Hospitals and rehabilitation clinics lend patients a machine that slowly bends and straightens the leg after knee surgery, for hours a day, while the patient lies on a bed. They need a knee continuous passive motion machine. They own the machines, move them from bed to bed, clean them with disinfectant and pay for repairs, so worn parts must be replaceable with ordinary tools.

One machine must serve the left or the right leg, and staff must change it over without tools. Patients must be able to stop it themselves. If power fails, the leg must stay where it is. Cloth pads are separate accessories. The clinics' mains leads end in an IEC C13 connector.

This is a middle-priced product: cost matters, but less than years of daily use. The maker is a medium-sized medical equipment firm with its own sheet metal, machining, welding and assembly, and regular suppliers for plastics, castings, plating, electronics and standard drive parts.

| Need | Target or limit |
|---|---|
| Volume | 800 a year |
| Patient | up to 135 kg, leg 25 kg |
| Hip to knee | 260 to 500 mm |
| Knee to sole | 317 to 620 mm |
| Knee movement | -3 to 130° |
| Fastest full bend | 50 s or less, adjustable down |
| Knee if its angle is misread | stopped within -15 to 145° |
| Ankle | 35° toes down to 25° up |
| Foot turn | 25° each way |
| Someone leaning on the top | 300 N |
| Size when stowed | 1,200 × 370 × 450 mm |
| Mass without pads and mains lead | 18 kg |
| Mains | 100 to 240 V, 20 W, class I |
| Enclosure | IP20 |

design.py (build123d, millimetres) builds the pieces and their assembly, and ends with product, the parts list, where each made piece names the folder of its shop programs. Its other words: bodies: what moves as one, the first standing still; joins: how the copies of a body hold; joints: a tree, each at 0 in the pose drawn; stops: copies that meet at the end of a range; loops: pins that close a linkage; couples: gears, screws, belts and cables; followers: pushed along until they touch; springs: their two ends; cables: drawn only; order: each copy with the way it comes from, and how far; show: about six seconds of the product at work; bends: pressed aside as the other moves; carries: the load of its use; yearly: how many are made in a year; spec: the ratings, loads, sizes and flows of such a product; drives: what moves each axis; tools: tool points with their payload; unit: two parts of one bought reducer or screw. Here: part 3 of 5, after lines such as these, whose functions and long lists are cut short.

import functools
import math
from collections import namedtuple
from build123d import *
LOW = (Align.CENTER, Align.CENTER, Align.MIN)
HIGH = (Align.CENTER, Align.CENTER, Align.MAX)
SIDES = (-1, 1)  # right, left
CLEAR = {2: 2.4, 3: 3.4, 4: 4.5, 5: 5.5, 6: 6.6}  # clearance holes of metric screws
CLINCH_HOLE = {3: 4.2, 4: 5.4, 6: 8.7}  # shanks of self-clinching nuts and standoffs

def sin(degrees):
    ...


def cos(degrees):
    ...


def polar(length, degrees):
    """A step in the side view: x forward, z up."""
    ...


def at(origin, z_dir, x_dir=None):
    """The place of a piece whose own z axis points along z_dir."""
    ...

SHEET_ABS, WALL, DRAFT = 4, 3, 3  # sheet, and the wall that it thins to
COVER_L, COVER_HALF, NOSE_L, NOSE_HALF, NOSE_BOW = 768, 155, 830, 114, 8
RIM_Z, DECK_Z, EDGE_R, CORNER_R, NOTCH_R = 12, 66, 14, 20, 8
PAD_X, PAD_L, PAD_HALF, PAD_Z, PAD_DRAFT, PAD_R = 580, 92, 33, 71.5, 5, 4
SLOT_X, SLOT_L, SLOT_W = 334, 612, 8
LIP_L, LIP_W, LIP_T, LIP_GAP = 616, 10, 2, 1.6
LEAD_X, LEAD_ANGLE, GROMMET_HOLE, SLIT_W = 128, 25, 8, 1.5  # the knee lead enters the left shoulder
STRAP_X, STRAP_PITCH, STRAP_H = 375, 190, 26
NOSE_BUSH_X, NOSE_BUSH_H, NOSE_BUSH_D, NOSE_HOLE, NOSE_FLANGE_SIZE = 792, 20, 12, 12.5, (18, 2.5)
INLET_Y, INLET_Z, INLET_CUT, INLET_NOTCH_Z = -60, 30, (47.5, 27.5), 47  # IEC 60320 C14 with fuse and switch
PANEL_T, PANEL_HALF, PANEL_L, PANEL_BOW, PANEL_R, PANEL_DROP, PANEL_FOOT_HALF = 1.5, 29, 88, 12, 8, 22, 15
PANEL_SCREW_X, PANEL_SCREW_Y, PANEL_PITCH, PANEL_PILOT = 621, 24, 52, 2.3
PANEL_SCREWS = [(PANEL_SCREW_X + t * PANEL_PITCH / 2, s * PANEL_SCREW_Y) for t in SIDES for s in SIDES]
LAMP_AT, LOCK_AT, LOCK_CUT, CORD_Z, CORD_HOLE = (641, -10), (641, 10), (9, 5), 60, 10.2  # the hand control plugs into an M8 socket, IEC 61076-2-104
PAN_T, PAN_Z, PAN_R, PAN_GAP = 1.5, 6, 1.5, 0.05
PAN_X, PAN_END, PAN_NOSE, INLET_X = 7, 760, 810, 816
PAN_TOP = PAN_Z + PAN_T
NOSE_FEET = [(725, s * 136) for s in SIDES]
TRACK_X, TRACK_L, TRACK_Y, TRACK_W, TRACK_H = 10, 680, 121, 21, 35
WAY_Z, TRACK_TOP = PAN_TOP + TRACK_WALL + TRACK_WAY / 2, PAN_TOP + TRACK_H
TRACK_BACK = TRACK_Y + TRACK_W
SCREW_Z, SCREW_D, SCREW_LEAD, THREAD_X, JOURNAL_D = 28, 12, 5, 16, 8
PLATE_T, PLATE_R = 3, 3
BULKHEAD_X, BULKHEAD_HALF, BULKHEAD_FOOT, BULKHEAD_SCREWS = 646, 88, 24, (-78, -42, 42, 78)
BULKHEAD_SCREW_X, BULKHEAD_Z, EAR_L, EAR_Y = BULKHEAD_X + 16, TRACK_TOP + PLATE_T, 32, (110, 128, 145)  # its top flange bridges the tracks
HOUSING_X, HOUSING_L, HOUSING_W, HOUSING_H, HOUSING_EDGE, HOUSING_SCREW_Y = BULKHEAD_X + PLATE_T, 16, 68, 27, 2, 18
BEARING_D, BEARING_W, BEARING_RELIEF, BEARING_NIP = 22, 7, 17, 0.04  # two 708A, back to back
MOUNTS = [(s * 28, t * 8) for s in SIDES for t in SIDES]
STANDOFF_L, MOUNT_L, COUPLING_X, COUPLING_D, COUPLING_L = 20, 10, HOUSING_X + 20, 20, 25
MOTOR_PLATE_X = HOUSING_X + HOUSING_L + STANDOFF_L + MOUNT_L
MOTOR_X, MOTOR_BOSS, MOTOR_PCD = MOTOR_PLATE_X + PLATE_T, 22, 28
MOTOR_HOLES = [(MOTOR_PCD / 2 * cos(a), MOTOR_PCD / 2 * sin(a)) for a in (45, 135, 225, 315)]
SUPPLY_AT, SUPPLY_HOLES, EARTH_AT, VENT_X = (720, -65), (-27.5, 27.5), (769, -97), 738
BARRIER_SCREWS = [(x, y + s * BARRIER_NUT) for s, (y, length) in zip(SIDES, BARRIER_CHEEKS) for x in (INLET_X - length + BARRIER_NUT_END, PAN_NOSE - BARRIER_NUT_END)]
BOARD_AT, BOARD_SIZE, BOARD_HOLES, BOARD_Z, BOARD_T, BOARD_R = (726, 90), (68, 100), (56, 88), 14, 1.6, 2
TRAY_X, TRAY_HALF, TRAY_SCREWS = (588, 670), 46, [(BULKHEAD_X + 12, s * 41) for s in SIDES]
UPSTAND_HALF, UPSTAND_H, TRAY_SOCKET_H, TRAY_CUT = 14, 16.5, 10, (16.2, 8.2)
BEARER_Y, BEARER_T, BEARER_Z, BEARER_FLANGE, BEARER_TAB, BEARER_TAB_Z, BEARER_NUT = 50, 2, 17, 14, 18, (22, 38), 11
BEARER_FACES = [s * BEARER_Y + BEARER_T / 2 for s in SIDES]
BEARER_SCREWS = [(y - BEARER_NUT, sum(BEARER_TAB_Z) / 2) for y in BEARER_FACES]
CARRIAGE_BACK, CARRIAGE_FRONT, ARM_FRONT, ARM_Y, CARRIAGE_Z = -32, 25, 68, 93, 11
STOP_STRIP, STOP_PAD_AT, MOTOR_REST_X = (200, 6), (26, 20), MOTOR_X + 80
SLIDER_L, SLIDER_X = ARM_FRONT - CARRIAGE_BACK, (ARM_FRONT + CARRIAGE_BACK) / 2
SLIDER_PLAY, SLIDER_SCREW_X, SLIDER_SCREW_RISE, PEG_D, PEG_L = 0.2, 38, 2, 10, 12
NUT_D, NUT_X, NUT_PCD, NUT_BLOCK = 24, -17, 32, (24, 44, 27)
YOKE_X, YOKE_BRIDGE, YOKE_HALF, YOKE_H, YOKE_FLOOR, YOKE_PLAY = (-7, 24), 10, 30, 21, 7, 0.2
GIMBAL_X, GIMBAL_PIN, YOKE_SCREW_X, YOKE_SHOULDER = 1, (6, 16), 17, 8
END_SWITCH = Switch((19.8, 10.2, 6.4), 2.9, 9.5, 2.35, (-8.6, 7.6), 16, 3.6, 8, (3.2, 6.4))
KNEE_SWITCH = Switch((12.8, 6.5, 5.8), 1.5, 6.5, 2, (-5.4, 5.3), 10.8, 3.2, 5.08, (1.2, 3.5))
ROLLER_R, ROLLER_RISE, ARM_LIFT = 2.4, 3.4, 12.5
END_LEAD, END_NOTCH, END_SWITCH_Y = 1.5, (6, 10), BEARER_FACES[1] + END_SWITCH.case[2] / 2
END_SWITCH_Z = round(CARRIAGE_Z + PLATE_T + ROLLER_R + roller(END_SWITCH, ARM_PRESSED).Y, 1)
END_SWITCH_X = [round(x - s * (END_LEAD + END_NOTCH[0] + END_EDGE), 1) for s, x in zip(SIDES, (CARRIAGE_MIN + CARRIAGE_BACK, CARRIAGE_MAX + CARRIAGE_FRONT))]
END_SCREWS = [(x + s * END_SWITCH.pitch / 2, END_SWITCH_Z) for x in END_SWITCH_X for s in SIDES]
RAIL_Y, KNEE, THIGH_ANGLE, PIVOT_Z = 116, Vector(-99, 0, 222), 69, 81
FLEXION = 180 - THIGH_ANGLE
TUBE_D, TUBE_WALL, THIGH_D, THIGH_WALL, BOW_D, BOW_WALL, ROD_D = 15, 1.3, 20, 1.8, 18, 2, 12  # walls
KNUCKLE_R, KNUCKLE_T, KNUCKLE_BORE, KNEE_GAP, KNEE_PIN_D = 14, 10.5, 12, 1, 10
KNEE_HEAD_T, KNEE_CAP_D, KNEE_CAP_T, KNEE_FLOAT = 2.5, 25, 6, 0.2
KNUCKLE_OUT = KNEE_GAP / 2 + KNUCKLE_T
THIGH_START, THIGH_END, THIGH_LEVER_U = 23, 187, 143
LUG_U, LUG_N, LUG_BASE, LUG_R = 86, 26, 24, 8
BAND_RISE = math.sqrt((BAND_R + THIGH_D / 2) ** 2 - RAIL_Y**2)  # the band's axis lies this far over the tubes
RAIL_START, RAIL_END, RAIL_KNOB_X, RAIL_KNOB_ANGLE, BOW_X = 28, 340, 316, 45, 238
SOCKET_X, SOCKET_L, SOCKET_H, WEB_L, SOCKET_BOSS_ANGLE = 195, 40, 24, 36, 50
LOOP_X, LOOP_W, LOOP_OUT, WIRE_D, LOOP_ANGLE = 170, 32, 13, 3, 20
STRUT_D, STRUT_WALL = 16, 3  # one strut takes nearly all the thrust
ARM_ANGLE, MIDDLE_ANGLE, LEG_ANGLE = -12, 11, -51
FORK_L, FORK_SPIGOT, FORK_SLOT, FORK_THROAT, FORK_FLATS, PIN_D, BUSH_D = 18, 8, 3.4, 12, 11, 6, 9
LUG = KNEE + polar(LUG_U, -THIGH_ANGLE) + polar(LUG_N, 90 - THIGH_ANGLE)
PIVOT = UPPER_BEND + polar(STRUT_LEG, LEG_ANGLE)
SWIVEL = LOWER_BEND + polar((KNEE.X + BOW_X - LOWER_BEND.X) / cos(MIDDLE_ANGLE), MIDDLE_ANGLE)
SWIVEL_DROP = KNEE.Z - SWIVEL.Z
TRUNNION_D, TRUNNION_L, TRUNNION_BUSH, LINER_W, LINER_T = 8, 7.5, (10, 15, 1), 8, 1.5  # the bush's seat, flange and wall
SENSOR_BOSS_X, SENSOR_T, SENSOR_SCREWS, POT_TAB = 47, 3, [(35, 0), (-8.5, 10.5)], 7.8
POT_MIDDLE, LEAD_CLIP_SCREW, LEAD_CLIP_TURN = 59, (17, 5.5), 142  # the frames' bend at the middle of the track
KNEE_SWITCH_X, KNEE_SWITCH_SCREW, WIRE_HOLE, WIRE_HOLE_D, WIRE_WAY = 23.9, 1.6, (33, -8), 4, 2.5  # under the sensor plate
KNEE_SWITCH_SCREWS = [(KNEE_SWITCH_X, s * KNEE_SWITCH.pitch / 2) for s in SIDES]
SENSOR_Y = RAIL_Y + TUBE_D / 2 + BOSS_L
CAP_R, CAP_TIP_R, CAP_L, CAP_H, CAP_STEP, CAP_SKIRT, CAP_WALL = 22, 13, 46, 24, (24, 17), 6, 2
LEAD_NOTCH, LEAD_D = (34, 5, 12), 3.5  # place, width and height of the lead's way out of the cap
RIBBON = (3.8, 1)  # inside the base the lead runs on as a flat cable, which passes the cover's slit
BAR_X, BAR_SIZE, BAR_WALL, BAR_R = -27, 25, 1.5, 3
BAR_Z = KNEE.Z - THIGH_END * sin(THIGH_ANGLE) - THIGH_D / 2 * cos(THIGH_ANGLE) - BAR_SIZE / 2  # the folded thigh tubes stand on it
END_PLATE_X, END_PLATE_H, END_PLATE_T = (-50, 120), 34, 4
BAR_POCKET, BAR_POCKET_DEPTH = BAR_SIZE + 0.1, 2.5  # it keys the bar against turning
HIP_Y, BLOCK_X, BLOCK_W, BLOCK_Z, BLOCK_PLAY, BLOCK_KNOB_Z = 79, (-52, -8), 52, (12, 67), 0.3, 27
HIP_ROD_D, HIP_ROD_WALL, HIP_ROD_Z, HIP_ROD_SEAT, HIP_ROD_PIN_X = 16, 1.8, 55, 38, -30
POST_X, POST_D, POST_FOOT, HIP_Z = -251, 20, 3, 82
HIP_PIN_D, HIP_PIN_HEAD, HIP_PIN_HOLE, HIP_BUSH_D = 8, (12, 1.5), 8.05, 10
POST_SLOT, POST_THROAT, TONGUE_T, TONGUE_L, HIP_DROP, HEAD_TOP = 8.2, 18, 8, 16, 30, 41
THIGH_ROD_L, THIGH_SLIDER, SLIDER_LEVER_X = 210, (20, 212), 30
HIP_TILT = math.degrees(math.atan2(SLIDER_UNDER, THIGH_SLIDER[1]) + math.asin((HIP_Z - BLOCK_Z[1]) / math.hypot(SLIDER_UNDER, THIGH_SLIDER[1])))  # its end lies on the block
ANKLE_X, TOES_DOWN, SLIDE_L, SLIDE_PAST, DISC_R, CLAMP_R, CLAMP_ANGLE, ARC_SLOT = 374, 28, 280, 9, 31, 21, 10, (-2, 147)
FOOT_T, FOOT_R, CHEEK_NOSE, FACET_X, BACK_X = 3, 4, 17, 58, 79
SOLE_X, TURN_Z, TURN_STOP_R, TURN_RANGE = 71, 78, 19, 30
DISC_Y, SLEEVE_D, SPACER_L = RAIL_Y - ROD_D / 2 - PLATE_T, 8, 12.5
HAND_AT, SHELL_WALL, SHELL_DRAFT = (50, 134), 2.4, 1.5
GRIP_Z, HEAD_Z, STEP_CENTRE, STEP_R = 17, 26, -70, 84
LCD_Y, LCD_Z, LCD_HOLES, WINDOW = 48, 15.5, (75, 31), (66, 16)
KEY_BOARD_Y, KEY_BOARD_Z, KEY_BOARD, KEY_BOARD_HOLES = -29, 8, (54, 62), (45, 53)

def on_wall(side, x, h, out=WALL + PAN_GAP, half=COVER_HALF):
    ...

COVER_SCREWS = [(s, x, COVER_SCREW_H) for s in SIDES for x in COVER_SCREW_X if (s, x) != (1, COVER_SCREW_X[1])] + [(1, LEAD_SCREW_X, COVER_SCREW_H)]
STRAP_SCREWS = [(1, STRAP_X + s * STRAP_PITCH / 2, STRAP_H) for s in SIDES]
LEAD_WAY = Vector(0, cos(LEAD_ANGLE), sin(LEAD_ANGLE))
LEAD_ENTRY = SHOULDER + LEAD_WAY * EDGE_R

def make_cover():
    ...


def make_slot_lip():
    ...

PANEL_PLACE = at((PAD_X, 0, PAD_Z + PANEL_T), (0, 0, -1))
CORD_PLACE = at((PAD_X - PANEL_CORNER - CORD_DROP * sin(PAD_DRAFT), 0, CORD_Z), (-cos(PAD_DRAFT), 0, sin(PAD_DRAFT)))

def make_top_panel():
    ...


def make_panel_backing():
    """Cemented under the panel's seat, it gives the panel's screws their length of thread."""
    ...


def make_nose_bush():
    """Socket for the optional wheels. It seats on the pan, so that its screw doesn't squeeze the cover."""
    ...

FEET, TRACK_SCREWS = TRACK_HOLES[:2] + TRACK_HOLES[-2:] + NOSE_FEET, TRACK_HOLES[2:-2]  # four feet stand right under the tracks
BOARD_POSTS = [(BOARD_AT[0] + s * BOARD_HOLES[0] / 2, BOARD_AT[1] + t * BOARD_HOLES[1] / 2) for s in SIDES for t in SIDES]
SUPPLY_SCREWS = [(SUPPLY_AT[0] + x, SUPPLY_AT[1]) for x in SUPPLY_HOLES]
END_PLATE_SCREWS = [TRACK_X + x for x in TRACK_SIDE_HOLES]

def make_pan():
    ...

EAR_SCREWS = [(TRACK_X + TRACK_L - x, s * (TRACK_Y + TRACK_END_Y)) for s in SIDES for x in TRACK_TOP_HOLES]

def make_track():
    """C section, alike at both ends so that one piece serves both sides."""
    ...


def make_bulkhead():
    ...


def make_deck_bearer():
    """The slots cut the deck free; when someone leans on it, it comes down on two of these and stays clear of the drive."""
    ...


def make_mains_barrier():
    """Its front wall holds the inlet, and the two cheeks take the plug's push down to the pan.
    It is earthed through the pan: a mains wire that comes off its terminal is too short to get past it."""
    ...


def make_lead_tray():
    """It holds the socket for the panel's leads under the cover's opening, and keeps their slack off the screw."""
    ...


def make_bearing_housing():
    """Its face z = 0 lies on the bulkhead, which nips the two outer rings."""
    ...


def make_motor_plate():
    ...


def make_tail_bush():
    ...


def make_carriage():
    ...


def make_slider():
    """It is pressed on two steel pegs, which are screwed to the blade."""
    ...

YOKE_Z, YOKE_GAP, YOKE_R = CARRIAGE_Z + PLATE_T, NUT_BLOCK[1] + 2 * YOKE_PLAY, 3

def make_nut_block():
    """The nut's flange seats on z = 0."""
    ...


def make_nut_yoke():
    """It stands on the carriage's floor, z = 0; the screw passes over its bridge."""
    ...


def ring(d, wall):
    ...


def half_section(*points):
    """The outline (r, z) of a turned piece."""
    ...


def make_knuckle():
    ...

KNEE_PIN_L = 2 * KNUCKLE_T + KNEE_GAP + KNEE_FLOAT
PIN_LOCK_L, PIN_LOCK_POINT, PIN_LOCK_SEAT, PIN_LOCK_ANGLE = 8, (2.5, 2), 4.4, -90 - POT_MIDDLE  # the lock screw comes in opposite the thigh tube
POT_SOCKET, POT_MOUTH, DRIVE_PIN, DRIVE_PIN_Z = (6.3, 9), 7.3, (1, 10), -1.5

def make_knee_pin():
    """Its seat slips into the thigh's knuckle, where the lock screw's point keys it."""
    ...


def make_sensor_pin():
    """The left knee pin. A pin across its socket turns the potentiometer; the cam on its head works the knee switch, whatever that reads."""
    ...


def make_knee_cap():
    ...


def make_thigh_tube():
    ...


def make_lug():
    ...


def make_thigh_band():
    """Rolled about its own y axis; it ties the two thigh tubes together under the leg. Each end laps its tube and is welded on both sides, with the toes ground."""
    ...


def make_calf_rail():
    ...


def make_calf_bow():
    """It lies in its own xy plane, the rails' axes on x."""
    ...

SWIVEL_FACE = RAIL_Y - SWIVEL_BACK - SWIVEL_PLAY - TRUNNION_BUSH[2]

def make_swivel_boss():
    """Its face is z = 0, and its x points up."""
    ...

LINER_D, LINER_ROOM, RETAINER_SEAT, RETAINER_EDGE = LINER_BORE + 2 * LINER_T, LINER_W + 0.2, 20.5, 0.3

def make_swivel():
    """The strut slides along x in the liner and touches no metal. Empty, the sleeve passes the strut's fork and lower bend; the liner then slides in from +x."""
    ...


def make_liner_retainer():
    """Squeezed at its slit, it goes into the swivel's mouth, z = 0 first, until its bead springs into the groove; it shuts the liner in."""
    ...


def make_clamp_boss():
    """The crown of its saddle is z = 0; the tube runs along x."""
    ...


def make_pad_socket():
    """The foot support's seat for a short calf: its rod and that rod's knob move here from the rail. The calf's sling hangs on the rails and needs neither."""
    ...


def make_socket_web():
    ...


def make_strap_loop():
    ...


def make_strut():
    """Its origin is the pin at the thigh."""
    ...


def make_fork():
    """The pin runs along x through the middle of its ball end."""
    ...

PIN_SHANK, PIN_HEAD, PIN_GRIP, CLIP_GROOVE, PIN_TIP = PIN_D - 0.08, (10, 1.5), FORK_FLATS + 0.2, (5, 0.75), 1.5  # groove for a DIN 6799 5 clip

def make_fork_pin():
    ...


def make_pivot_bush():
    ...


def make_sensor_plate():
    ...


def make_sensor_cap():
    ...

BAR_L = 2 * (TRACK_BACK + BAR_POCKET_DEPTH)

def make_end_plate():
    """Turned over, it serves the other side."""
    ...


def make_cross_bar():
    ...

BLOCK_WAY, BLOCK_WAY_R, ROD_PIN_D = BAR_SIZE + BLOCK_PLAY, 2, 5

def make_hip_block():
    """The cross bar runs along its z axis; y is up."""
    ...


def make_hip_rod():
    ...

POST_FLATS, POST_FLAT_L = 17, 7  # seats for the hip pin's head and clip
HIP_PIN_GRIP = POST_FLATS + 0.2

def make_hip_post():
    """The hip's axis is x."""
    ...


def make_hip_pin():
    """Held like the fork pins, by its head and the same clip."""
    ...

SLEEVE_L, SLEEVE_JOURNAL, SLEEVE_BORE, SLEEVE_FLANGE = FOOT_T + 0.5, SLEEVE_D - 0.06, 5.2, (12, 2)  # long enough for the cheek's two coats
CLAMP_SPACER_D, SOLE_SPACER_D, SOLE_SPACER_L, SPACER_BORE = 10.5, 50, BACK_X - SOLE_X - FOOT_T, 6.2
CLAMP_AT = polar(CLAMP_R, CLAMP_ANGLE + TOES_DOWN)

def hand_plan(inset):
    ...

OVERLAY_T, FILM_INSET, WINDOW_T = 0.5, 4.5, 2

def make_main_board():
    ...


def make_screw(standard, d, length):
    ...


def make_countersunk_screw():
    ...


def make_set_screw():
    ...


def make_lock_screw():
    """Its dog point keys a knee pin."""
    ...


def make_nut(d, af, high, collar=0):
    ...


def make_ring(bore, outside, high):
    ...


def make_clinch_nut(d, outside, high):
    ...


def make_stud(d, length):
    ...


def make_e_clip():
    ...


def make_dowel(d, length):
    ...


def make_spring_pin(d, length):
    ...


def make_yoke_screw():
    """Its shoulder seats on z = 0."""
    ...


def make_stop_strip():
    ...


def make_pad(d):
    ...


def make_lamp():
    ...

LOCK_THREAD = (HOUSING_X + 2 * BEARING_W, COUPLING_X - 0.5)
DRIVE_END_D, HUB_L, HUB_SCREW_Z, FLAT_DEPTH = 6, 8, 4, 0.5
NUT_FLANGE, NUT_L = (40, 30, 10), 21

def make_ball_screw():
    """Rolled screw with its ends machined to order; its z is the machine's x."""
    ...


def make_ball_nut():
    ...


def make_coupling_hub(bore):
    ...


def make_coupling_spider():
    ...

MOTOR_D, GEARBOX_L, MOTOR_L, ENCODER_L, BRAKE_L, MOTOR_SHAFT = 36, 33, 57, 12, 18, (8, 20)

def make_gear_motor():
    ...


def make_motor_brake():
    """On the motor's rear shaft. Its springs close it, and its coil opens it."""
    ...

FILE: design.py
def make_motor_shaft():
    d, length = MOTOR_SHAFT
    with BuildPart() as shaft:
        with Locations((0, 0, length)):
            Cylinder(d / 2, length + 6.9, align=HIGH)
        with Locations((0, d - 2 * FLAT_DEPTH, length)):
            Box(d, d, 15, align=HIGH, mode=Mode.SUBTRACT)
    return shaft.part


def make_hex_standoff():
    with BuildPart() as standoff:
        with BuildSketch():
            RegularPolygon(7 / 2, 6, major_radius=False)
        extrude(amount=STANDOFF_L)
        Cylinder(4 / 2, 8, align=HIGH)
        with Locations((0, 0, STANDOFF_L)):
            Hole(4 / 2, 12)
    return standoff.part


def make_rubber_mount():
    with BuildPart() as mount:
        Cylinder(10 / 2, MOUNT_L, align=LOW)
        with Locations((0, 0, MOUNT_L / 2)):
            Cylinder(4 / 2, MOUNT_L + 20)
    return mount.part


SUPPLY_SIZE, SUPPLY_STEP, TERMINAL_Z, TERMINAL_PITCH = (88, 52, 32), 12, 15, 7.6
TERMINALS = {  # mains at the nose end, the output at the other
    name: Vector(end * (SUPPLY_SIZE[0] - SUPPLY_STEP) / 2, k * TERMINAL_PITCH, TERMINAL_Z + 2.5)
    for name, end, k in (("PE", 1, -2), ("L", 1, -1), ("N", 1, 0), ("0 V", -1, 0), ("12 V", -1, 1))
}


def make_power_supply():
    length, width, high = SUPPLY_SIZE
    with BuildPart() as supply:
        Box(length, width, 3.5, align=LOW)
        Box(length - 2 * SUPPLY_STEP, width, high, align=LOW)
        with Locations(*[(p.X, p.Y) for p in TERMINALS.values()]):
            Box(SUPPLY_STEP, TERMINAL_PITCH, TERMINAL_Z, align=LOW)
            Cylinder(2.6, TERMINAL_Z + 2.5, align=LOW)
        with Locations((0, 0, high)):
            with GridLocations(8, 8, 6, 4):
                Cylinder(2.5, 2, mode=Mode.SUBTRACT)
        with Locations(*[(x, 0) for x in SUPPLY_HOLES]):
            Cylinder(3 / 2, 3, align=LOW, mode=Mode.SUBTRACT)
    return supply.part


def barbs(half, sheet, length):
    """The two catches of a part that snaps into a sheet under z = 0, cut-out from x = -half to half."""
    with BuildSketch(Plane.XZ) as pair:
        Polygon((half - 0.5, -sheet - 0.1), (half + 0.5, -sheet - 0.1), (half - 0.5, -length), align=None)
        mirror(about=Plane.YZ)
    return pair.sketch


INLET_DEPTH, INLET_TABS = 24, {"L": (-4, 14), "N": (4, 14), "PE": (0, -12)}


def make_mains_inlet():
    """IEC 60320 C14, with its fuse drawer and two-pole switch."""
    high, wide = INLET_CUT
    with BuildPart() as inlet:
        with BuildSketch():
            RectangleRounded(wide + 3.5, high + 4, 2)
        extrude(amount=3)
        with BuildSketch():
            RectangleRounded(wide - 0.4, high - 0.4, 2.3)
        extrude(amount=-INLET_DEPTH)
        extrude(barbs(wide / 2, PAN_T, 8), 4, both=True)
        with BuildSketch(Plane((0, -13.5, 3))):
            Polygon((-12.3, -8.3), (12.3, -8.3), (12.3, 3.3), (7.3, 8.3), (-7.3, 8.3), (-12.3, 3.3), align=None)
        extrude(amount=-16.5, mode=Mode.SUBTRACT)
        with Locations((-7, -15.5, -14), (7, -15.5, -14), (0, -11.5, -14)):
            Box(2, 4, 15, align=LOW)
        with Locations((0, 14, 3)):
            Box(17.6, 12.6, 2, align=LOW)
        with Locations((0, 0.3, 3)):
            Box(23, 7, 0.6, align=LOW)
        with Locations(*[(x, y, -INLET_DEPTH) for x, y in INLET_TABS.values()]):
            Box(0.8, 4.8, 8, align=HIGH)
    return inlet.part


TAG_T, TAG_L = 0.75, 17


def make_ring_terminal():
    with BuildPart() as tag:
        with BuildSketch():
            Circle(4)
            Rectangle(8, 2.8, align=(Align.MIN, Align.CENTER))
            Circle(4.3 / 2, mode=Mode.SUBTRACT)
        extrude(amount=TAG_T)
        with Locations(at((7, 0, 2.2), (1, 0, 0))):
            Cylinder(2.15, TAG_L - 7, align=LOW)
    return tag.part


LOCK_DEPTH, LOCK_TABS, LOCK_TAB_L = 6.5, (0, 3), 3


def make_lock_switch():
    long, wide = LOCK_CUT
    with BuildPart() as switch:
        with BuildSketch():
            RectangleRounded(long + 1.5, wide + 1.5, 1)
        extrude(amount=0.8)
        with Locations((-1.5, 0, 0)):
            Box(3, 3, 2.4, align=LOW)
        Box(long - 0.3, wide - 0.3, LOCK_DEPTH, align=HIGH)
        extrude(barbs(long / 2, PANEL_T, LOCK_DEPTH - 1), 1.5, both=True)
        with Locations(*[(x, 0, -LOCK_DEPTH) for x in LOCK_TABS]):
            Box(0.5, 1.5, LOCK_TAB_L, align=HIGH)
    return switch.part


TRAY_SOCKET_SPAN, TRAY_SOCKET_PITCH = (-7, 12), 3


def make_tray_socket():
    """Its mouth looks along z, and a rib in it keys the plug."""
    wide, high = (v - 0.3 for v in TRAY_CUT)
    back, mouth = TRAY_SOCKET_SPAN
    with BuildPart() as socket:
        Box(wide, high, -back, align=HIGH)
        Box(wide, high, mouth, align=LOW)
        Box(wide + 4, high, 1.2, align=LOW)
        extrude(barbs(TRAY_CUT[0] / 2, PAN_T, -back - 1), 2, both=True)
        with BuildSketch(Plane.XY.offset(mouth)):
            Rectangle(wide - 1.6, high - 1.6)
            with Locations((wide / 4, high / 2)):
                Rectangle(1, 3.2, mode=Mode.SUBTRACT)
        extrude(amount=-7, mode=Mode.SUBTRACT)
    return socket.part


CORD_D, CORD_SOCKET, CORD_PLUG = 5.5, (10, 12, 2.5, 10), (10, 30, 5)  # thread, flange, its height and the tail; grip, its length and the thread's


def make_cord_socket():
    d, across, high, tail = CORD_SOCKET
    with BuildPart() as socket:
        Cylinder(across / 2, high, align=LOW)
        chamfer(socket.edges().group_by(Axis.Z)[-1], 0.4)
        Cylinder(d / 2, tail, align=HIGH)
        with Locations((0, 0, high)):
            Hole(8 / 2, CORD_PLUG[2] + 1.5)
    return socket.part


def make_cord_plug():
    """Moulded on the hand control's cord, with a ribbed sleeve against kinking."""
    d, length, screwed = CORD_PLUG
    with BuildPart() as plug:
        revolve(half_section((0, -screwed), (3.6, -screwed), (4, 0.4 - screwed), (4, 0), (d / 2, 0), (d / 2, length / 2), (d / 2 - 1, length), (CORD_D / 2, length), (CORD_D / 2, length / 2), (0, length / 2)))
        for k in range(4):
            extrude(Plane.XY.offset(length / 2 + 2 + 3.2 * k) * ring(d + 1, 1.8), 1.2, mode=Mode.SUBTRACT)
    return plug.part


def make_cord_grip(hole, grip, cord, sleeve):
    """A rubber anti-kink sleeve that is bonded to its cord and snaps into a wall."""
    r = hole / 2
    with BuildPart() as grommet:
        revolve(half_section((cord / 2, sleeve), (cord / 2, -grip - 3), (r - 0.5, -grip - 3), (r + 0.8, -grip), (r, -grip), (r, 0), (r + 2, 0), (r + 2, 3), (r + 0.5, 3.5), (cord / 2 + 1, sleeve)))
    return grommet.part


def make_wire_grommet():
    with BuildPart() as grommet:
        with Locations((0, 0, -1), (0, 0, SENSOR_T)):
            Cylinder(WIRE_HOLE_D / 2 + 1, 1, align=LOW)
        Cylinder(WIRE_HOLE_D / 2, SENSOR_T, align=LOW)
        Hole(WIRE_WAY / 2)
    return grommet.part


FOOT_SEAT, FOOT_BUSH = 3.5, (4.3, 6)  # the screw is tightened on a steel bush


def make_rubber_foot():
    with BuildPart() as foot:
        revolve(half_section((FOOT_BUSH[1] / 2, 0), (FOOT_BUSH[1] / 2, -FOOT_SEAT), (4.5, -FOOT_SEAT), (4.5, -PAN_Z), (10.5, -PAN_Z), (12, 0)))
    return foot.part


STRAP_W, STRAP_T, STRAP_CAP, STRAP_SEAT = 20, 3, (30, 24, 9), 4


def make_carry_strap():
    """It lies flat until it is pulled out of its caps."""
    half = STRAP_PITCH / 2 - STRAP_CAP[0] / 2 + 4
    with BuildPart() as strap:
        with BuildSketch(Plane.XZ):
            with BuildLine():
                low, high = (ThreePointArc((-half, z), (0, z + 3), (half, z)) for z in (1, 1 + STRAP_T))
                Line(low @ 0, high @ 0)
                Line(low @ 1, high @ 1)
            make_face()
        extrude(amount=STRAP_W / 2, both=True)
        fillet([e for e in strap.edges() if e.length > half], 1)
    return strap.part


def make_strap_cap():
    """The strap enters from -x."""
    length, wide, high = STRAP_CAP
    with BuildPart() as cap:
        with BuildSketch(Plane.XZ):
            Polygon((-length / 2, 0), (length / 2, 0), (length / 2, high - 5), (-length / 2 + 8, high), (-length / 2, high), align=None)
        extrude(amount=wide / 2, both=True)
        fillet([e for e in cap.edges() if e.center().Z > 1], 1.5)
        with Locations((-length / 2, 0, 1)):
            Box(8, STRAP_W + 0.2, STRAP_T + 0.6, align=LOW, mode=Mode.SUBTRACT)
        with Locations((0, 0, high)):
            CounterBoreHole(CLEAR[4] / 2, 4.2, high - STRAP_SEAT)
    return cap.part


KNOB_D, KNOB_HUB, KNOB_H, STUD_L, KNOB_BUSH = 30, (14, 6), 18, 16, 15
SOLE_KNOB_H, CONE_TIP = 7, 1.5  # the low knob passes over the panel with the longest leg and the toes right down


def star(foot, high, edge):
    """The lobed grip of a knob on its hub."""
    with BuildPart() as grip:
        with Locations((0, 0, foot)):
            Cylinder(KNOB_D / 2, high - foot, align=LOW)
        fillet(grip.edges().filter_by(GeomType.CIRCLE), edge)
        with PolarLocations(KNOB_D / 2 + 2, 8):
            Cylinder(4, 2 * high, mode=Mode.SUBTRACT)
        Cylinder(KNOB_HUB[0] / 2, foot, align=LOW)
        with Locations((0, 0, high)):
            Cylinder(8, 1, mode=Mode.SUBTRACT)
    return grip.part


@functools.cache
def make_knob(stud=True):
    with BuildPart() as knob:
        add(star(KNOB_HUB[1], KNOB_H, 2.5))
        if stud:
            Cylinder(6 / 2, STUD_L, align=HIGH)
            chamfer(knob.edges().group_by(Axis.Z)[0], 0.6)
        else:
            Cylinder(6 / 2, KNOB_BUSH, align=LOW, mode=Mode.SUBTRACT)
    return knob.part


def make_sole_knob():
    with BuildPart() as knob:
        add(star(1, SOLE_KNOB_H, 1.5))
        Hole(6 / 2)
    return knob.part


def make_clamp_lever():
    with BuildPart() as lever:
        for x, z, wide, high in ((0, 17, 9, 8), (14, 21, 8, 6.5), (30, 25, 9, 6), (45, 27, 9.5, 5.5)):
            with BuildSketch(Plane((x, 0, z), x_dir=(0, 1, 0), z_dir=(1, 0, 0))):
                Ellipse(wide / 2, high / 2)
        loft()
        revolve(half_section((0, 26), (0, -STUD_L), (CONE_TIP / 2, -STUD_L), (3, 3 - CONE_TIP / 2 - STUD_L), (3, 0), (5, 0), (5, 4), (7, 4), (6.2, 22), (5, 23.5), (3.5, 23.5), (3.5, 26)))
    return lever.part


PLUG_L = 22


def make_bar_plug():
    with BuildPart() as plug:
        with BuildSketch():
            RectangleRounded(BAR_SIZE - 2 * BAR_WALL + 0.06, BAR_SIZE - 2 * BAR_WALL + 0.06, BAR_R - BAR_WALL + 0.1)
        extrude(amount=-PLUG_L)
        Hole(6 / 2)
    return plug.part


KNEE_BUSH = (KNEE_PIN_D, 9, KNUCKLE_BORE, 18, KNEE_GAP)


def make_flanged_bush(bore, length, seat, across, wall):
    with BuildPart() as bush:
        Cylinder(across / 2, wall, align=LOW)
        Cylinder(seat / 2, length - wall, align=HIGH)
        chamfer(bush.edges().group_by(Axis.Z)[0], 0.3)
        Hole(bore / 2)
    return bush.part


def make_swivel_liner():
    with BuildPart() as liner:
        extrude(Plane.YZ * ring(LINER_D, LINER_T), LINER_W / 2, both=True)
        Box(LINER_W, 1.5, STRUT_D, align=LOW, mode=Mode.SUBTRACT)
    return liner.part


POT_LUGS = Vector(0, -17, -3.5)


def make_potentiometer():
    with BuildPart() as body:
        Cylinder(16.5 / 2, 8.5, align=HIGH)
        Cylinder(7 / 2, 7, align=LOW)
        with Locations((0, -6, -2.6)):
            Box(14, 12.5, 1.4)
        with Locations(*[(x, POT_LUGS.Y / 2, POT_LUGS.Z) for x in (-5, 0, 5)]):
            Box(2.2, -POT_LUGS.Y, 0.5)
        with Locations((POT_TAB, 0, 0.5)):
            Box(0.9, 2.4, 2)
        with Locations((0, 0, -1.5)):
            Cylinder(3.06, 10, align=LOW, mode=Mode.SUBTRACT)
    return body.part


def make_potentiometer_shaft():
    with BuildPart() as shaft:
        with Locations((0, 0, 15)):
            Cylinder(6 / 2 - 0.02, 16.4, align=HIGH)
            chamfer(shaft.edges().group_by(Axis.Z)[-1], 0.5)
            Box(1, 10, 9, align=HIGH, mode=Mode.SUBTRACT)
    return shaft.part


def make_switch_case(switch):
    (length, high, thick), (wide, long) = switch.case, switch.terminal
    with BuildPart() as case:
        with Locations((0, high / 2 - switch.below)):
            Box(length, high, thick, align=LOW)
        chamfer(case.edges().filter_by(Axis.Z), 0.4)
        with GridLocations(switch.pitch, 1, 2, 1):
            Hole(switch.hole / 2)
        with Locations((*switch.hinge, thick / 2)):
            Cylinder(0.65, switch.wide + 0.2, mode=Mode.SUBTRACT)
        with Locations((0, -switch.below - long / 2, thick / 2)):
            with GridLocations(switch.terminal_pitch, 1, 3, 1):
                Box(0.5, long, wide)
    return case.part


def make_switch_lever(switch):
    with BuildPart() as lever:
        with Locations(Pos(*switch.hinge, switch.case[2] / 2) * Rot(0, 0, ARM_LIFT)):
            Cylinder(0.6, switch.wide)
            Box(switch.reach, 0.3, switch.wide, align=(Align.MIN, Align.CENTER, Align.CENTER))
            with Locations(*[(switch.reach, ROLLER_RISE / 2 + 0.3, s * (switch.wide / 2 - 0.15)) for s in SIDES]):
                Box(2, ROLLER_RISE + 0.9, 0.3)
            with Locations((switch.reach, ROLLER_RISE, 0)):
                Cylinder(ROLLER_R, switch.wide - 0.6)
    return lever.part


LEAD_SLEEVE, COIL_AXIS, COIL_D, COIL_TURNS = 6, (Vector(118, 160, 76), Vector(-48, 140, 171)), 14, 34
LEAD_ENDS = (LEAD_ENTRY + LEAD_WAY * LEAD_SLEEVE, KNEE + Vector(LEAD_NOTCH[0], SENSOR_Y + SENSOR_T - CAP_SKIRT + LEAD_NOTCH[2] - LEAD_D / 2, -15))


def make_coiled_lead():
    """The coiled stretch of the knee lead, with its tails to the cover and to the sensor's cap."""
    axis = COIL_AXIS[1] - COIL_AXIS[0]
    with BuildPart() as lead:
        with BuildLine():
            coil = Helix(axis.length / COIL_TURNS, axis.length, (COIL_D - LEAD_D) / 2, COIL_AXIS[0], axis)
        with BuildSketch(Plane(coil @ 0, z_dir=coil % 0)):
            Circle(LEAD_D / 2)
        sweep(is_frenet=True)
        for end, joint in zip(LEAD_ENDS, (coil @ 0, coil @ 1)):
            with Locations(Plane(joint, z_dir=end - joint)):
                Sphere(LEAD_D / 2 + 0.15)
                Cylinder(LEAD_D / 2 - 0.1, (end - joint).length, align=LOW)
    return lead.part


CLIP_X, CLIP_Y, CLIP_Z = (175, 320, 465, 610), TRACK_Y + 11, 42  # on the left track, and on the left deck bearer


def make_cable_clip():
    wide, thick = RIBBON
    with BuildPart() as clip:
        Box(16, 16, 1.2, align=LOW)
        Box(8, wide + 3.5, thick + 3, align=LOW)
        with Locations((0, 0, 1.2)):
            Box(8, wide + 0.5, thick + 0.5, align=LOW, mode=Mode.SUBTRACT)
            Box(8, 0.6, 8, align=LOW, mode=Mode.SUBTRACT)
    return clip.part


P_CLIP_T, P_CLIP_W, P_CLIP_REACH = 1, 6, 7.5


def make_lead_clip():
    """A P-clip: its screw is on z, and the lead runs along y."""
    r = LEAD_D / 2 + P_CLIP_T
    with BuildPart() as clip:
        with BuildSketch(Plane.XZ):
            with Locations((-P_CLIP_REACH, 0)):
                Rectangle(P_CLIP_REACH + P_CLIP_W / 2, 2 * P_CLIP_T, align=(Align.MIN, Align.MIN))
            with Locations((-P_CLIP_REACH, r)):
                Circle(r)
                Circle(LEAD_D / 2, mode=Mode.SUBTRACT)
        extrude(amount=P_CLIP_W / 2, both=True)
        Hole(3.2 / 2)
    return clip.part


def make_display():
    """Character display 16 x 2."""
    with BuildPart() as display:
        Box(80, 36, BOARD_T, align=HIGH)
        with GridLocations(*LCD_HOLES, 2, 2):
            Hole(2.5 / 2)
        Box(71.3, 24.3, 7.6, align=LOW)
        with Locations((0, 0, 7.6)):
            Box(64.5, 16, 1, mode=Mode.SUBTRACT)
    return display.part


KEYS = [(x, y, 4.5) for x in (-17, 0, 17) for y in (-61, -47, -33)] + [(x, -12, 7) for x in (-13, 13)]  # place and radius


def make_keypad():
    with BuildPart() as keypad:
        with BuildSketch():
            add(hand_plan(FILM_INSET))
            with Locations((0, STEP_CENTRE)):
                Circle(STEP_R - 1.5, mode=Mode.INTERSECT)
        extrude(amount=0.8)
        for x, y, r in KEYS:
            with Locations((x, y, 0.8)):
                Cone(r, r - 1, 0.5, align=LOW)
    return keypad.part


# Where everything stands
UP, DOWN, AHEAD, BACK, LEFT, RIGHT = (Vector(v) for v in ((0, 0, 1), (0, 0, -1), (1, 0, 0), (-1, 0, 0), (0, 1, 0), (0, -1, 0)))
ANKLE, HIP = KNEE + AHEAD * ANKLE_X, Vector(POST_X, HIP_Y, HIP_Z)
CALF, THIGH, FOOT, HIP_HEAD = Pos(KNEE), Pos(KNEE) * Rot(0, THIGH_ANGLE, 0), Pos(ANKLE) * Rot(0, TOES_DOWN, 0), Pos(HIP) * Rot(0, HIP_TILT, 0)
HAND = FOOT * at((HAND_AT[0], 0, HAND_AT[1]), BACK, RIGHT)
HAND_BACK = HAND * Rot(0, 180, 0)
SENSOR = CALF * at((0, SENSOR_Y, 0), LEFT, AHEAD)
POT = SENSOR * Pos(0, 0, SENSOR_T) * Rot(0, 180, 0)
POT_SHAFT = POT * Rot(0, 0, FLEXION - POT_MIDDLE)
KNEE_LIMIT = SENSOR * at((KNEE_SWITCH_X, 0, 0), (0, 0, -1), (0, -1, 0))
END_LIMITS = [at((x, END_SWITCH_Y - s * END_SWITCH.case[2] / 2, END_SWITCH_Z), LEFT * s, AHEAD * s) for s, x in zip(SIDES, END_SWITCH_X)]
CABLE_CLIPS = [Pos(x, CLIP_Y, TRACK_TOP) for x in CLIP_X] + [at((x, BEARER_FACES[1], CLIP_Z), LEFT) for x in CLIP_X]
LEAD_CLIP = SENSOR * Pos(*LEAD_CLIP_SCREW, SENSOR_T) * Rot(0, 0, LEAD_CLIP_TURN)
INLET, SUPPLY = at((INLET_X, INLET_Y, INLET_Z), AHEAD, UP), Pos(*SUPPLY_AT, PAN_TOP)
MAIN_BOARD, KEY_BOARD_PLACE = Pos(*BOARD_AT, BOARD_Z), HAND * Pos(0, KEY_BOARD_Y, KEY_BOARD_Z) * Rot(0, 180, 0)
PANEL_TOP = PAD_Z + PANEL_T


def on_screw(x, way=1):
    """On the ball screw's axis, with its own y up."""
    return at((x, 0, SCREW_Z), AHEAD * way, LEFT * way)


def upright(origin, way=-1):
    """A piece that is drawn in the side view, its own y up and its z toward the left (1) or right (-1)."""
    return at(origin, LEFT * way, BACK * way)


def on_rail(side, x, out=0, angle=0, z=0):
    """Beside the axis of a tube of the cradle: z points outward, or so many degrees higher."""
    way = Vector(0, side * cos(angle), sin(angle))
    return at(Vector(x, side * RAIL_Y, z) + way * out, way, AHEAD)


ALONG_TUBE = at((0, 0, 0), AHEAD, UP)  # after on_rail: a tube whose cross hole looks the same way
FLIP = Rot(180, 0, 0)
LIPS = [Pos(SLOT_X, s * RAIL_Y + t * LIP_GAP / 2, DECK_Z) * Rot(0, 0, 90 - 90 * t) for s in SIDES for t in SIDES]
NOSE_BUSHES = [on_wall(s, NOSE_BUSH_X, NOSE_BUSH_H, half=NOSE_HALF) for s in SIDES]
STRAP_CAPS = [on_wall(*spot) * Rot(0, 0, turn) for spot, turn in zip(STRAP_SCREWS, (0, 180))]

CLINCH_NUTS = [Pos(x, y, PAN_TOP) for x, y in NOSE_FEET] + [on_wall(*spot, -PAN_T) * FLIP for spot in COVER_SCREWS + STRAP_SCREWS]
NOSE_NUTS = [on_wall(s, NOSE_BUSH_X, NOSE_BUSH_H, -PAN_T, NOSE_HALF) * FLIP for s in SIDES]
WALL_SCREWS = [on_wall(*spot) for spot in COVER_SCREWS]
STOP_PADS = [at((BULKHEAD_X, s * STOP_PAD_AT[0], STOP_PAD_AT[1]), AHEAD) for s in SIDES]
BEARER_TABS = [at((x, y, z), AHEAD * way) for y, z in BEARER_SCREWS for x, way in ((PAN_X + PAN_T + BEARER_T, 1), (BULKHEAD_X - BEARER_T, -1))]
BEARER_BOLTS = [at((x, y, z), AHEAD * way) for y, z in BEARER_SCREWS for x, way in ((PAN_X, -1), (HOUSING_X, 1))]
TRAY_SOCKET = at((TRAY_X[1] - PAN_T, 0, BULKHEAD_Z + TRAY_SOCKET_H), BACK)
MOTOR_PLACE, NUT_PLACE = on_screw(MOTOR_X, -1), on_screw(PIVOT.X + NUT_X, -1)
PLATE_SCREWS = [upright((x, s * (TRACK_BACK + END_PLATE_T), BAR_Z), s) for s in SIDES for x in END_PLATE_SCREWS]
SLIDER_PEGS = [upright((PIVOT.X + SLIDER_X + t * SLIDER_SCREW_X, s * (RAIL_Y + PLATE_T / 2), WAY_Z + SLIDER_SCREW_RISE), s) for s in SIDES for t in SIDES]
SLIDER_SCREWS = [peg * Pos(0, 0, -PLATE_T) * FLIP for peg in SLIDER_PEGS]
HUBS = [on_screw(COUPLING_X), on_screw(COUPLING_X + COUPLING_L, -1)]
SET_SCREWS = [hub * at((0, shaft + 6, HUB_SCREW_Z), LEFT) for hub, shaft in zip(HUBS, (DRIVE_END_D / 2 - FLAT_DEPTH, MOTOR_SHAFT[0] / 2 - 2 * FLAT_DEPTH))]
FORKS = [at(pin + LEFT * s * RAIL_Y, way) for s in SIDES for pin, way in ((LUG, polar(1, ARM_ANGLE)), (PIVOT, -polar(1, LEG_ANGLE)))]
EYES = [at(pin + LEFT * s * RAIL_Y, LEFT * s, polar(1, turn)) for pin, turn in ((LUG, ARM_ANGLE), (PIVOT, LEG_ANGLE + 180)) for s in SIDES]
PINS = [eye * Pos(0, 0, FORK_FLATS / 2) for eye in EYES]
HIP_PIN = at(HIP + LEFT * POST_FLATS / 2, LEFT, BACK)
CLIPS = [pin * Pos(0, 0, -grip - 0.72) * Rot(0, 0, 180) for pin, grip in [*[(pin, PIN_GRIP) for pin in PINS], (HIP_PIN, HIP_PIN_GRIP)]]
SWIVELS = [at(SWIVEL + LEFT * s * RAIL_Y, RIGHT * s, polar(1, MIDDLE_ANGLE)) for s in SIDES]
SWIVEL_BOSSES = [CALF * at((BOW_X, s * SWIVEL_FACE, -SWIVEL_DROP), LEFT * s, UP) for s in SIDES]
KNEE_PINS = [at(KNEE + LEFT * s * (RAIL_Y + KNUCKLE_OUT), LEFT * s, polar(1, FLEXION + s * PIN_LOCK_ANGLE)) for s in SIDES]  # the left one's x lies along the slit of the potentiometer's shaft
PIN_LOCKS = [pin * Rot(0, 0, PIN_LOCK_ANGLE) * at((PIN_LOCK_SEAT + PIN_LOCK_L, 0, -KNUCKLE_T / 2), (1, 0, 0)) for pin in KNEE_PINS]
DRIVE_PIN_PLACE = KNEE_PINS[1] * at((0, 0, DRIVE_PIN_Z), AHEAD, UP) * Rot(0, 0, 90)
KNEE_CAPS = [pin * Pos(0, 0, -KNEE_PIN_L) * FLIP for pin in KNEE_PINS]
BOSSES = [
    *[THIGH * on_rail(s, THIGH_LEVER_U, THIGH_D / 2, -90) for s in SIDES],
    *[CALF * on_rail(s, RAIL_KNOB_X, TUBE_D / 2, -RAIL_KNOB_ANGLE) for s in SIDES],
    *[CALF * on_rail(s, SOCKET_X, TUBE_D / 2, SOCKET_BOSS_ANGLE, SOCKET_H) for s in SIDES],
    CALF * on_rail(1, SENSOR_BOSS_X, TUBE_D / 2),
    HIP_HEAD * Pos(SLIDER_LEVER_X, 0, HIP_DROP + HIP_ROD_D / 2),
]
LEVERS = [
    *[THIGH * on_rail(s, THIGH_LEVER_U, HIP_ROD_D / 2 + STUD_L, -90) * Rot(0, 0, turn) for s, turn in zip(SIDES, (-90, 0))],
    HIP_HEAD * Pos(SLIDER_LEVER_X, 0, HIP_DROP + ROD_D / 2 + STUD_L - CONE_TIP) * Rot(0, 0, 210),
]
STUD_KNOBS = [
    *[CALF * on_rail(s, RAIL_KNOB_X, ROD_D / 2 + STUD_L, -RAIL_KNOB_ANGLE) for s in SIDES],
    at((BAR_X - BAR_SIZE / 2 - STUD_L, HIP_Y, BLOCK_KNOB_Z), BACK),
    NOSE_BUSHES[1] * Pos(0, 0, NOSE_FLANGE_SIZE[1]),
]
CLAMP_SCREWS = [FOOT * at(CLAMP_AT + LEFT * s * (DISC_Y - FOOT_T), RIGHT * s) for s in SIDES]
CLAMP_SPACERS = [FOOT * at(CLAMP_AT + LEFT * s * (DISC_Y + PLATE_T), LEFT * s) for s in SIDES]
SLEEVES = [at(ANKLE + LEFT * s * (DISC_Y - SLEEVE_L), RIGHT * s) for s in SIDES]
SOLE_STUD = FOOT * at((SOLE_X, 0, TURN_Z), AHEAD)
SOLE_WASHER = SOLE_STUD * Pos(0, 0, 2 * FOOT_T + SOLE_SPACER_L)
BAR_PLUGS = [at((BAR_X, s * BAR_L / 2, BAR_Z), LEFT * s) for s in SIDES]
EARTH_TAGS = [Pos(*EARTH_AT, PAN_TOP + k * TAG_T) * Rot(0, 0, turn) for k, turn in enumerate((90, 180))]

if __name__ == "__main__":
    assembly = Compound(
        children=[
            Location() * make_cover(),  # Cover-1
            *[place * make_slot_lip() for place in LIPS],  # Slot lip
            *[Pos(PANEL_SCREW_X, s * PANEL_SCREW_Y, PAD_Z - WALL - SHEET_ABS) * make_panel_backing() for s in SIDES],  # Panel backing
            PANEL_PLACE * make_top_panel(),  # Top panel-1
            *[Pos(x, y, PANEL_TOP) * make_screw("TAPPING", 2.9, 9.5) for x, y in PANEL_SCREWS],  # Panel screw
            Pos(*LAMP_AT, PAD_Z - 1) * make_lamp(),  # Power lamp-1
            Pos(*LOCK_AT, PANEL_TOP) * make_lock_switch(),  # Lock switch-1
            CORD_PLACE * make_cord_socket(),  # Cord socket-1
            CORD_PLACE * Pos(0, 0, -PANEL_T) * FLIP * make_nut(CORD_SOCKET[0], 12, 2.5),  # Socket nut-1
            CORD_PLACE * Pos(0, 0, CORD_SOCKET[2]) * make_cord_plug(),  # Cord plug-1
            at(LEAD_ENTRY, LEAD_WAY) * make_cord_grip(GROMMET_HOLE, WALL + 1, LEAD_D, LEAD_SLEEVE),  # Lead grip-1
            *[place * make_nose_bush() for place in NOSE_BUSHES],  # Nose bush
            NOSE_BUSHES[0] * Pos(0, 0, NOSE_FLANGE_SIZE[1]) * make_screw("ISO7380", 6, 12),  # Nose screw-1
            on_wall(1, STRAP_X, STRAP_H) * make_carry_strap(),  # Carry strap-1
            *[place * make_strap_cap() for place in STRAP_CAPS],  # Strap cap
            *[place * Pos(0, 0, STRAP_SEAT) * make_screw("ISO7380", 4, 12) for place in STRAP_CAPS],  # Strap screw
            *[place * make_screw("ISO7380", 4, 8) for place in WALL_SCREWS],  # Cover screw
            Pos(0, 0, PAN_Z) * make_pan(),  # Pan-1
            *[place * make_clinch_nut(4, 7.9, 2) for place in CLINCH_NUTS],  # Clinch nut
            *[place * make_clinch_nut(6, 11, 4) for place in NOSE_NUTS],  # Nose nut
            *[Pos(x, y, PAN_Z) * make_rubber_foot() for x, y in FEET],  # Rubber foot
            *[Pos(x, y, PAN_Z - FOOT_SEAT) * make_ring(*FOOT_BUSH, FOOT_SEAT) for x, y in FEET],  # Foot bush
            *[at((x, y, PAN_Z - FOOT_SEAT), DOWN) * make_screw("ISO7380", 4, 10) for x, y in FEET],  # Foot screw
            *[Pos(TRACK_X + TRACK_L / 2, s * TRACK_Y, PAN_TOP) * Rot(0, 0, 90 - 90 * s) * make_track() for s in SIDES],  # Track
            *[at((x, y, PAN_Z), DOWN) * make_screw("ISO7380", 4, 8) for x, y in TRACK_SCREWS],  # Track screw
            at((BULKHEAD_X, 0, SCREW_Z), AHEAD, DOWN) * make_bulkhead(),  # Bulkhead-1
            *[Pos(x, y, BULKHEAD_Z) * make_screw("ISO4762", 4, 12) for x, y in EAR_SCREWS],  # Track end screw
            *[at((BULKHEAD_SCREW_X, y, PAN_Z), DOWN) * make_screw("ISO7380", 4, 8) for y in BULKHEAD_SCREWS],  # Bulkhead screw
            *[Pos(BULKHEAD_SCREW_X, y, PAN_TOP + PLATE_T) * make_clinch_nut(4, 7.9, 2) for y in BULKHEAD_SCREWS],  # Bulkhead nut
            *[place * make_pad(10) for place in STOP_PADS],  # Stop pad
            *[upright((0, y, 0)) * make_deck_bearer() for y in BEARER_FACES],  # Deck bearer
            *[place * make_clinch_nut(4, 7.9, 2) for place in BEARER_TABS],  # Bearer nut
            *[place * make_screw("ISO7380", 4, 8) for place in BEARER_BOLTS],  # Bearer screw
            *[place * make_switch_case(END_SWITCH) for place in END_LIMITS],  # End switch
            *[place * make_switch_lever(END_SWITCH) for place in END_LIMITS],  # End switch lever
            *[at((x, BEARER_FACES[1] + END_SWITCH.case[2], z), LEFT) * make_screw("ISO7045", 2, 12) for x, z in END_SCREWS],  # End switch screw
            *[at((x, BEARER_FACES[1] - BEARER_T, z), RIGHT) * make_nut(2, 4, 1.6) for x, z in END_SCREWS],  # End switch nut
            at((INLET_X, 0, PAN_TOP), BACK, RIGHT) * make_mains_barrier(),  # Mains barrier-1
            *[Pos(x, y, PAN_TOP + PAN_T) * make_clinch_nut(4, 7.9, 2) for x, y in BARRIER_SCREWS],  # Barrier nut
            *[at((x, y, PAN_Z), DOWN) * make_screw("ISO7380", 4, 6) for x, y in BARRIER_SCREWS],  # Barrier screw
            Pos(0, 0, BULKHEAD_Z) * make_lead_tray(),  # Lead tray-1
            *[Pos(x, y, BULKHEAD_Z + PAN_T) * make_screw("ISO7380", 4, 6) for x, y in TRAY_SCREWS],  # Tray screw
            TRAY_SOCKET * make_tray_socket(),  # Tray socket-1
            at((PAN_X + PAN_T, 0, CARRIAGE_Z + PLATE_T / 2), AHEAD) * make_stop_strip(),  # Stop strip-1
            at((MOTOR_REST_X, 0, PAN_TOP), DOWN) * make_pad(10),  # Motor rest-1
            on_screw(HOUSING_X, -1) * make_bearing_housing(),  # Bearing housing-1
            *[on_screw(BULKHEAD_X, -1) * Pos(s * HOUSING_SCREW_Y, 0) * make_screw("ISO7380", 5, 16) for s in SIDES],  # Housing screw
            *[on_screw(HOUSING_X + k * BEARING_W) * make_ring(13.1, BEARING_D, BEARING_W) for k in range(2)],  # Outer ring
            *[on_screw(HOUSING_X + k * BEARING_W) * make_ring(JOURNAL_D, 12.5, BEARING_W) for k in range(2)],  # Inner ring
            on_screw(PAN_X + PAN_T, -1) * make_tail_bush(),  # Tail bush-1
            on_screw(0) * make_ball_screw(),  # Ball screw-1
            on_screw(LOCK_THREAD[0]) * make_ring(JOURNAL_D + 0.1, 12, 1),  # Shim-1
            on_screw(LOCK_THREAD[0] + 1) * make_nut(8, 13, 4),  # Bearing nut-1
            HUBS[0] * make_coupling_hub(DRIVE_END_D),  # Screw hub-1
            HUBS[1] * make_coupling_hub(MOTOR_SHAFT[0]),  # Motor hub-1
            on_screw(COUPLING_X + HUB_L) * make_coupling_spider(),  # Coupling spider-1
            *[place * make_set_screw() for place in SET_SCREWS],  # Set screw
            *[on_screw(HOUSING_X + HOUSING_L) * Pos(*spot) * make_hex_standoff() for spot in MOUNTS],  # Motor standoff
            *[on_screw(MOTOR_PLATE_X - MOUNT_L) * Pos(*spot) * make_rubber_mount() for spot in MOUNTS],  # Rubber mount
            on_screw(MOTOR_PLATE_X) * make_motor_plate(),  # Motor plate-1
            *[on_screw(MOTOR_X) * Pos(*spot) * make_nut(4, 7, 3.2, 1.8) for spot in MOUNTS],  # Mount nut
            MOTOR_PLACE * make_gear_motor(),  # Gear motor-1
            MOTOR_PLACE * make_motor_shaft(),  # Motor shaft-1
            MOTOR_PLACE * make_motor_brake(),  # Motor brake-1
            *[on_screw(MOTOR_PLATE_X, -1) * Pos(*spot) * make_screw("ISO4762", 3, 8) for spot in MOTOR_HOLES],  # Motor screw
            SUPPLY * make_power_supply(),  # Power supply-1
            *[at((x, y, PAN_Z), DOWN) * make_screw("ISO7380", 3, 4) for x, y in SUPPLY_SCREWS],  # Supply screw
            INLET * make_mains_inlet(),  # Mains inlet-1
            Pos(*EARTH_AT, PAN_Z) * make_stud(4, 12),  # Earth stud-1
            *[place * make_ring_terminal() for place in EARTH_TAGS],  # Earth terminal
            Pos(*EARTH_AT, PAN_TOP + 2 * TAG_T) * make_nut(4, 7, 3.2, 1.8),  # Earth nut-1
            *[Pos(x, y, PAN_Z) * make_ring(3, CLINCH_HOLE[3], BOARD_Z - PAN_Z) for x, y in BOARD_POSTS],  # Board standoff
            MAIN_BOARD * make_main_board(),  # Main board-1
            *[Pos(x, y, BOARD_Z + BOARD_T) * make_screw("ISO7045", 3, 6) for x, y in BOARD_POSTS],  # Board screw
            Pos(PIVOT.X, 0, CARRIAGE_Z) * make_carriage(),  # Carriage-1
            *[upright((PIVOT.X + SLIDER_X, s * (RAIL_Y + PLATE_T / 2), WAY_Z), -s) * make_slider() for s in SIDES],  # Slider
            *[place * make_ring(5, PEG_D, PEG_L) for place in SLIDER_PEGS],  # Slider peg
            *[place * make_screw("ISO7380", 5, 12) for place in SLIDER_SCREWS],  # Slider screw
            Pos(PIVOT.X, 0, YOKE_Z) * make_nut_yoke(),  # Nut yoke-1
            at((PIVOT.X + YOKE_SCREW_X, 0, YOKE_Z), DOWN) * make_yoke_screw(),  # Yoke screw-1
            NUT_PLACE * make_nut_block(),  # Nut block-1
            *[upright((PIVOT.X + GIMBAL_X, s * YOKE_HALF, SCREW_Z), -s) * make_dowel(*GIMBAL_PIN) for s in SIDES],  # Gimbal pin
            NUT_PLACE * make_ball_nut(),  # Ball nut-1
            *[NUT_PLACE * Pos(s * NUT_PCD / 2, 0, NUT_FLANGE[2]) * make_screw("ISO4762", 4, 20) for s in SIDES],  # Flange screw
            *[Pos(LUG + LEFT * s * RAIL_Y) * make_strut() for s in SIDES],  # Strut
            *[place * make_fork() for place in FORKS],  # Fork
            *[place * FLIP * make_pivot_bush() for place in EYES],  # Pivot bush
            *[place * make_fork_pin() for place in PINS],  # Fork pin
            *[place * make_e_clip() for place in CLIPS],  # E-clip
            *[place * make_swivel() for place in SWIVELS],  # Swivel
            *[place * make_swivel_liner() for place in SWIVELS],  # Swivel liner
            *[place * at((LINER_ROOM / 2, 0, 0), (1, 0, 0)) * make_liner_retainer() for place in SWIVELS],  # Liner retainer
            *[place * make_knuckle() for s in SIDES for place in (THIGH * on_rail(s, 0), CALF * on_rail(s, 0) * FLIP)],  # Knuckle
            *[THIGH * on_rail(s, THIGH_START, angle=-90) * ALONG_TUBE * make_thigh_tube() for s in SIDES],  # Thigh tube
            *[THIGH * upright((LUG_U, s * RAIL_Y + PLATE_T / 2, THIGH_D / 2)) * make_lug() for s in SIDES],  # Lug
            THIGH * at((0, 0, -BAND_RISE), DOWN, LEFT) * make_thigh_band(),  # Thigh band-1
            *[place * make_clamp_boss() for place in BOSSES],  # Clamp boss
            *[place * make_clamp_lever() for place in LEVERS],  # Clamp lever
            *[place * make_knob() for place in STUD_KNOBS],  # Stud knob
            *[CALF * on_rail(s, 0, -KNEE_GAP / 2) * make_flanged_bush(*KNEE_BUSH) for s in SIDES],  # Knee bush
            KNEE_PINS[0] * make_knee_pin(),  # Knee pin-1
            KNEE_PINS[1] * make_sensor_pin(),  # Sensor pin-1
            *[place * make_lock_screw() for place in PIN_LOCKS],  # Lock screw
            *[place * make_knee_cap() for place in KNEE_CAPS],  # Knee cap
            *[place * Pos(0, 0, KNEE_CAP_T - 0.1) * make_countersunk_screw() for place in KNEE_CAPS],  # Knee screw
            *[CALF * on_rail(s, RAIL_START, angle=-RAIL_KNOB_ANGLE) * ALONG_TUBE * make_calf_rail() for s in SIDES],  # Calf rail
            CALF * at((BOW_X, 0, 0), AHEAD) * make_calf_bow(),  # Calf bow-1
            *[place * make_swivel_boss() for place in SWIVEL_BOSSES],  # Swivel boss
            *[place * make_flanged_bush(TRUNNION_D, TRUNNION_L, *TRUNNION_BUSH) for place in SWIVEL_BOSSES],  # Swivel bush
            *[CALF * on_rail(s, SOCKET_X, 0, SOCKET_BOSS_ANGLE, SOCKET_H) * ALONG_TUBE * make_pad_socket() for s in SIDES],  # Pad socket
            *[CALF * upright((SOCKET_X, s * RAIL_Y + PLATE_T / 2, SOCKET_H / 2)) * make_socket_web() for s in SIDES],  # Socket web
            *[CALF * on_rail(s, LOOP_X, TUBE_D / 2, -LOOP_ANGLE) * make_strap_loop() for s in SIDES],  # Strap loop
            SENSOR * make_sensor_plate(),  # Sensor plate-1
            SENSOR * Pos(SENSOR_BOSS_X, 0, SENSOR_T) * make_screw("ISO7380", 6, 10),  # Sensor screw-1
            DRIVE_PIN_PLACE * make_spring_pin(*DRIVE_PIN),  # Drive pin-1
            POT * make_potentiometer(),  # Potentiometer-1
            POT_SHAFT * make_potentiometer_shaft(),  # Potentiometer shaft-1
            POT * Pos(0, 0, SENSOR_T) * make_nut(7, 10, 2.5),  # Potentiometer nut-1
            KNEE_LIMIT * make_switch_case(KNEE_SWITCH),  # Knee switch-1
            KNEE_LIMIT * make_switch_lever(KNEE_SWITCH),  # Knee switch lever-1
            *[SENSOR * Pos(x, y, -KNEE_SWITCH.case[2]) * FLIP * make_screw("ISO7045", KNEE_SWITCH_SCREW, 8) for x, y in KNEE_SWITCH_SCREWS],  # Knee switch screw
            SENSOR * Pos(*WIRE_HOLE) * make_wire_grommet(),  # Wire grommet-1
            SENSOR * Pos(0, 0, SENSOR_T - CAP_SKIRT) * make_sensor_cap(),  # Sensor cap-1
            *[SENSOR * Pos(x, y, SENSOR_T + CAP_WALL) * make_screw("ISO7045", 3, 5) for x, y in SENSOR_SCREWS],  # Cap screw
            Location() * make_coiled_lead(),  # Coiled lead-1
            LEAD_CLIP * make_lead_clip(),  # Lead clip-1
            LEAD_CLIP * Pos(0, 0, 2 * P_CLIP_T) * make_screw("ISO7045", 3, 5),  # Lead clip screw-1
            *[place * make_cable_clip() for place in CABLE_CLIPS],  # Cable clip
            *[at((0, s * (TRACK_BACK + END_PLATE_T), BAR_Z), RIGHT * s) * make_end_plate() for s in SIDES],  # End plate
            *[place * make_screw("ISO7380", 5, 10) for place in PLATE_SCREWS],  # End plate screw
            upright((BAR_X, 0, BAR_Z)) * make_cross_bar(),  # Cross bar-1
            *[place * make_bar_plug() for place in BAR_PLUGS],  # Bar plug
            *[place * Pos(0, 0, END_PLATE_T - BAR_POCKET_DEPTH) * make_screw("ISO7380", 6, 20) for place in BAR_PLUGS],  # Bar screw
            upright((BAR_X, HIP_Y, BAR_Z)) * make_hip_block(),  # Hip block-1
            at((POST_X, HIP_Y, HIP_ROD_Z), AHEAD) * make_hip_rod(),  # Hip rod-1
            upright((HIP_ROD_PIN_X, HIP_Y, HIP_ROD_Z)) * make_spring_pin(ROD_PIN_D, 45),  # Rod pin-1
            at(HIP, UP, LEFT) * make_hip_post(),  # Hip post-1
            Pos(POST_X, HIP_Y, POST_FOOT) * make_pad(POST_D - 1),  # Post foot-1
            HIP_PIN * make_hip_pin(),  # Hip pin-1
            upright(HIP + LEFT * TONGUE_T / 2) * make_ring(HIP_PIN_D + 0.06, HIP_BUSH_D, TONGUE_T),  # Hip bush-1
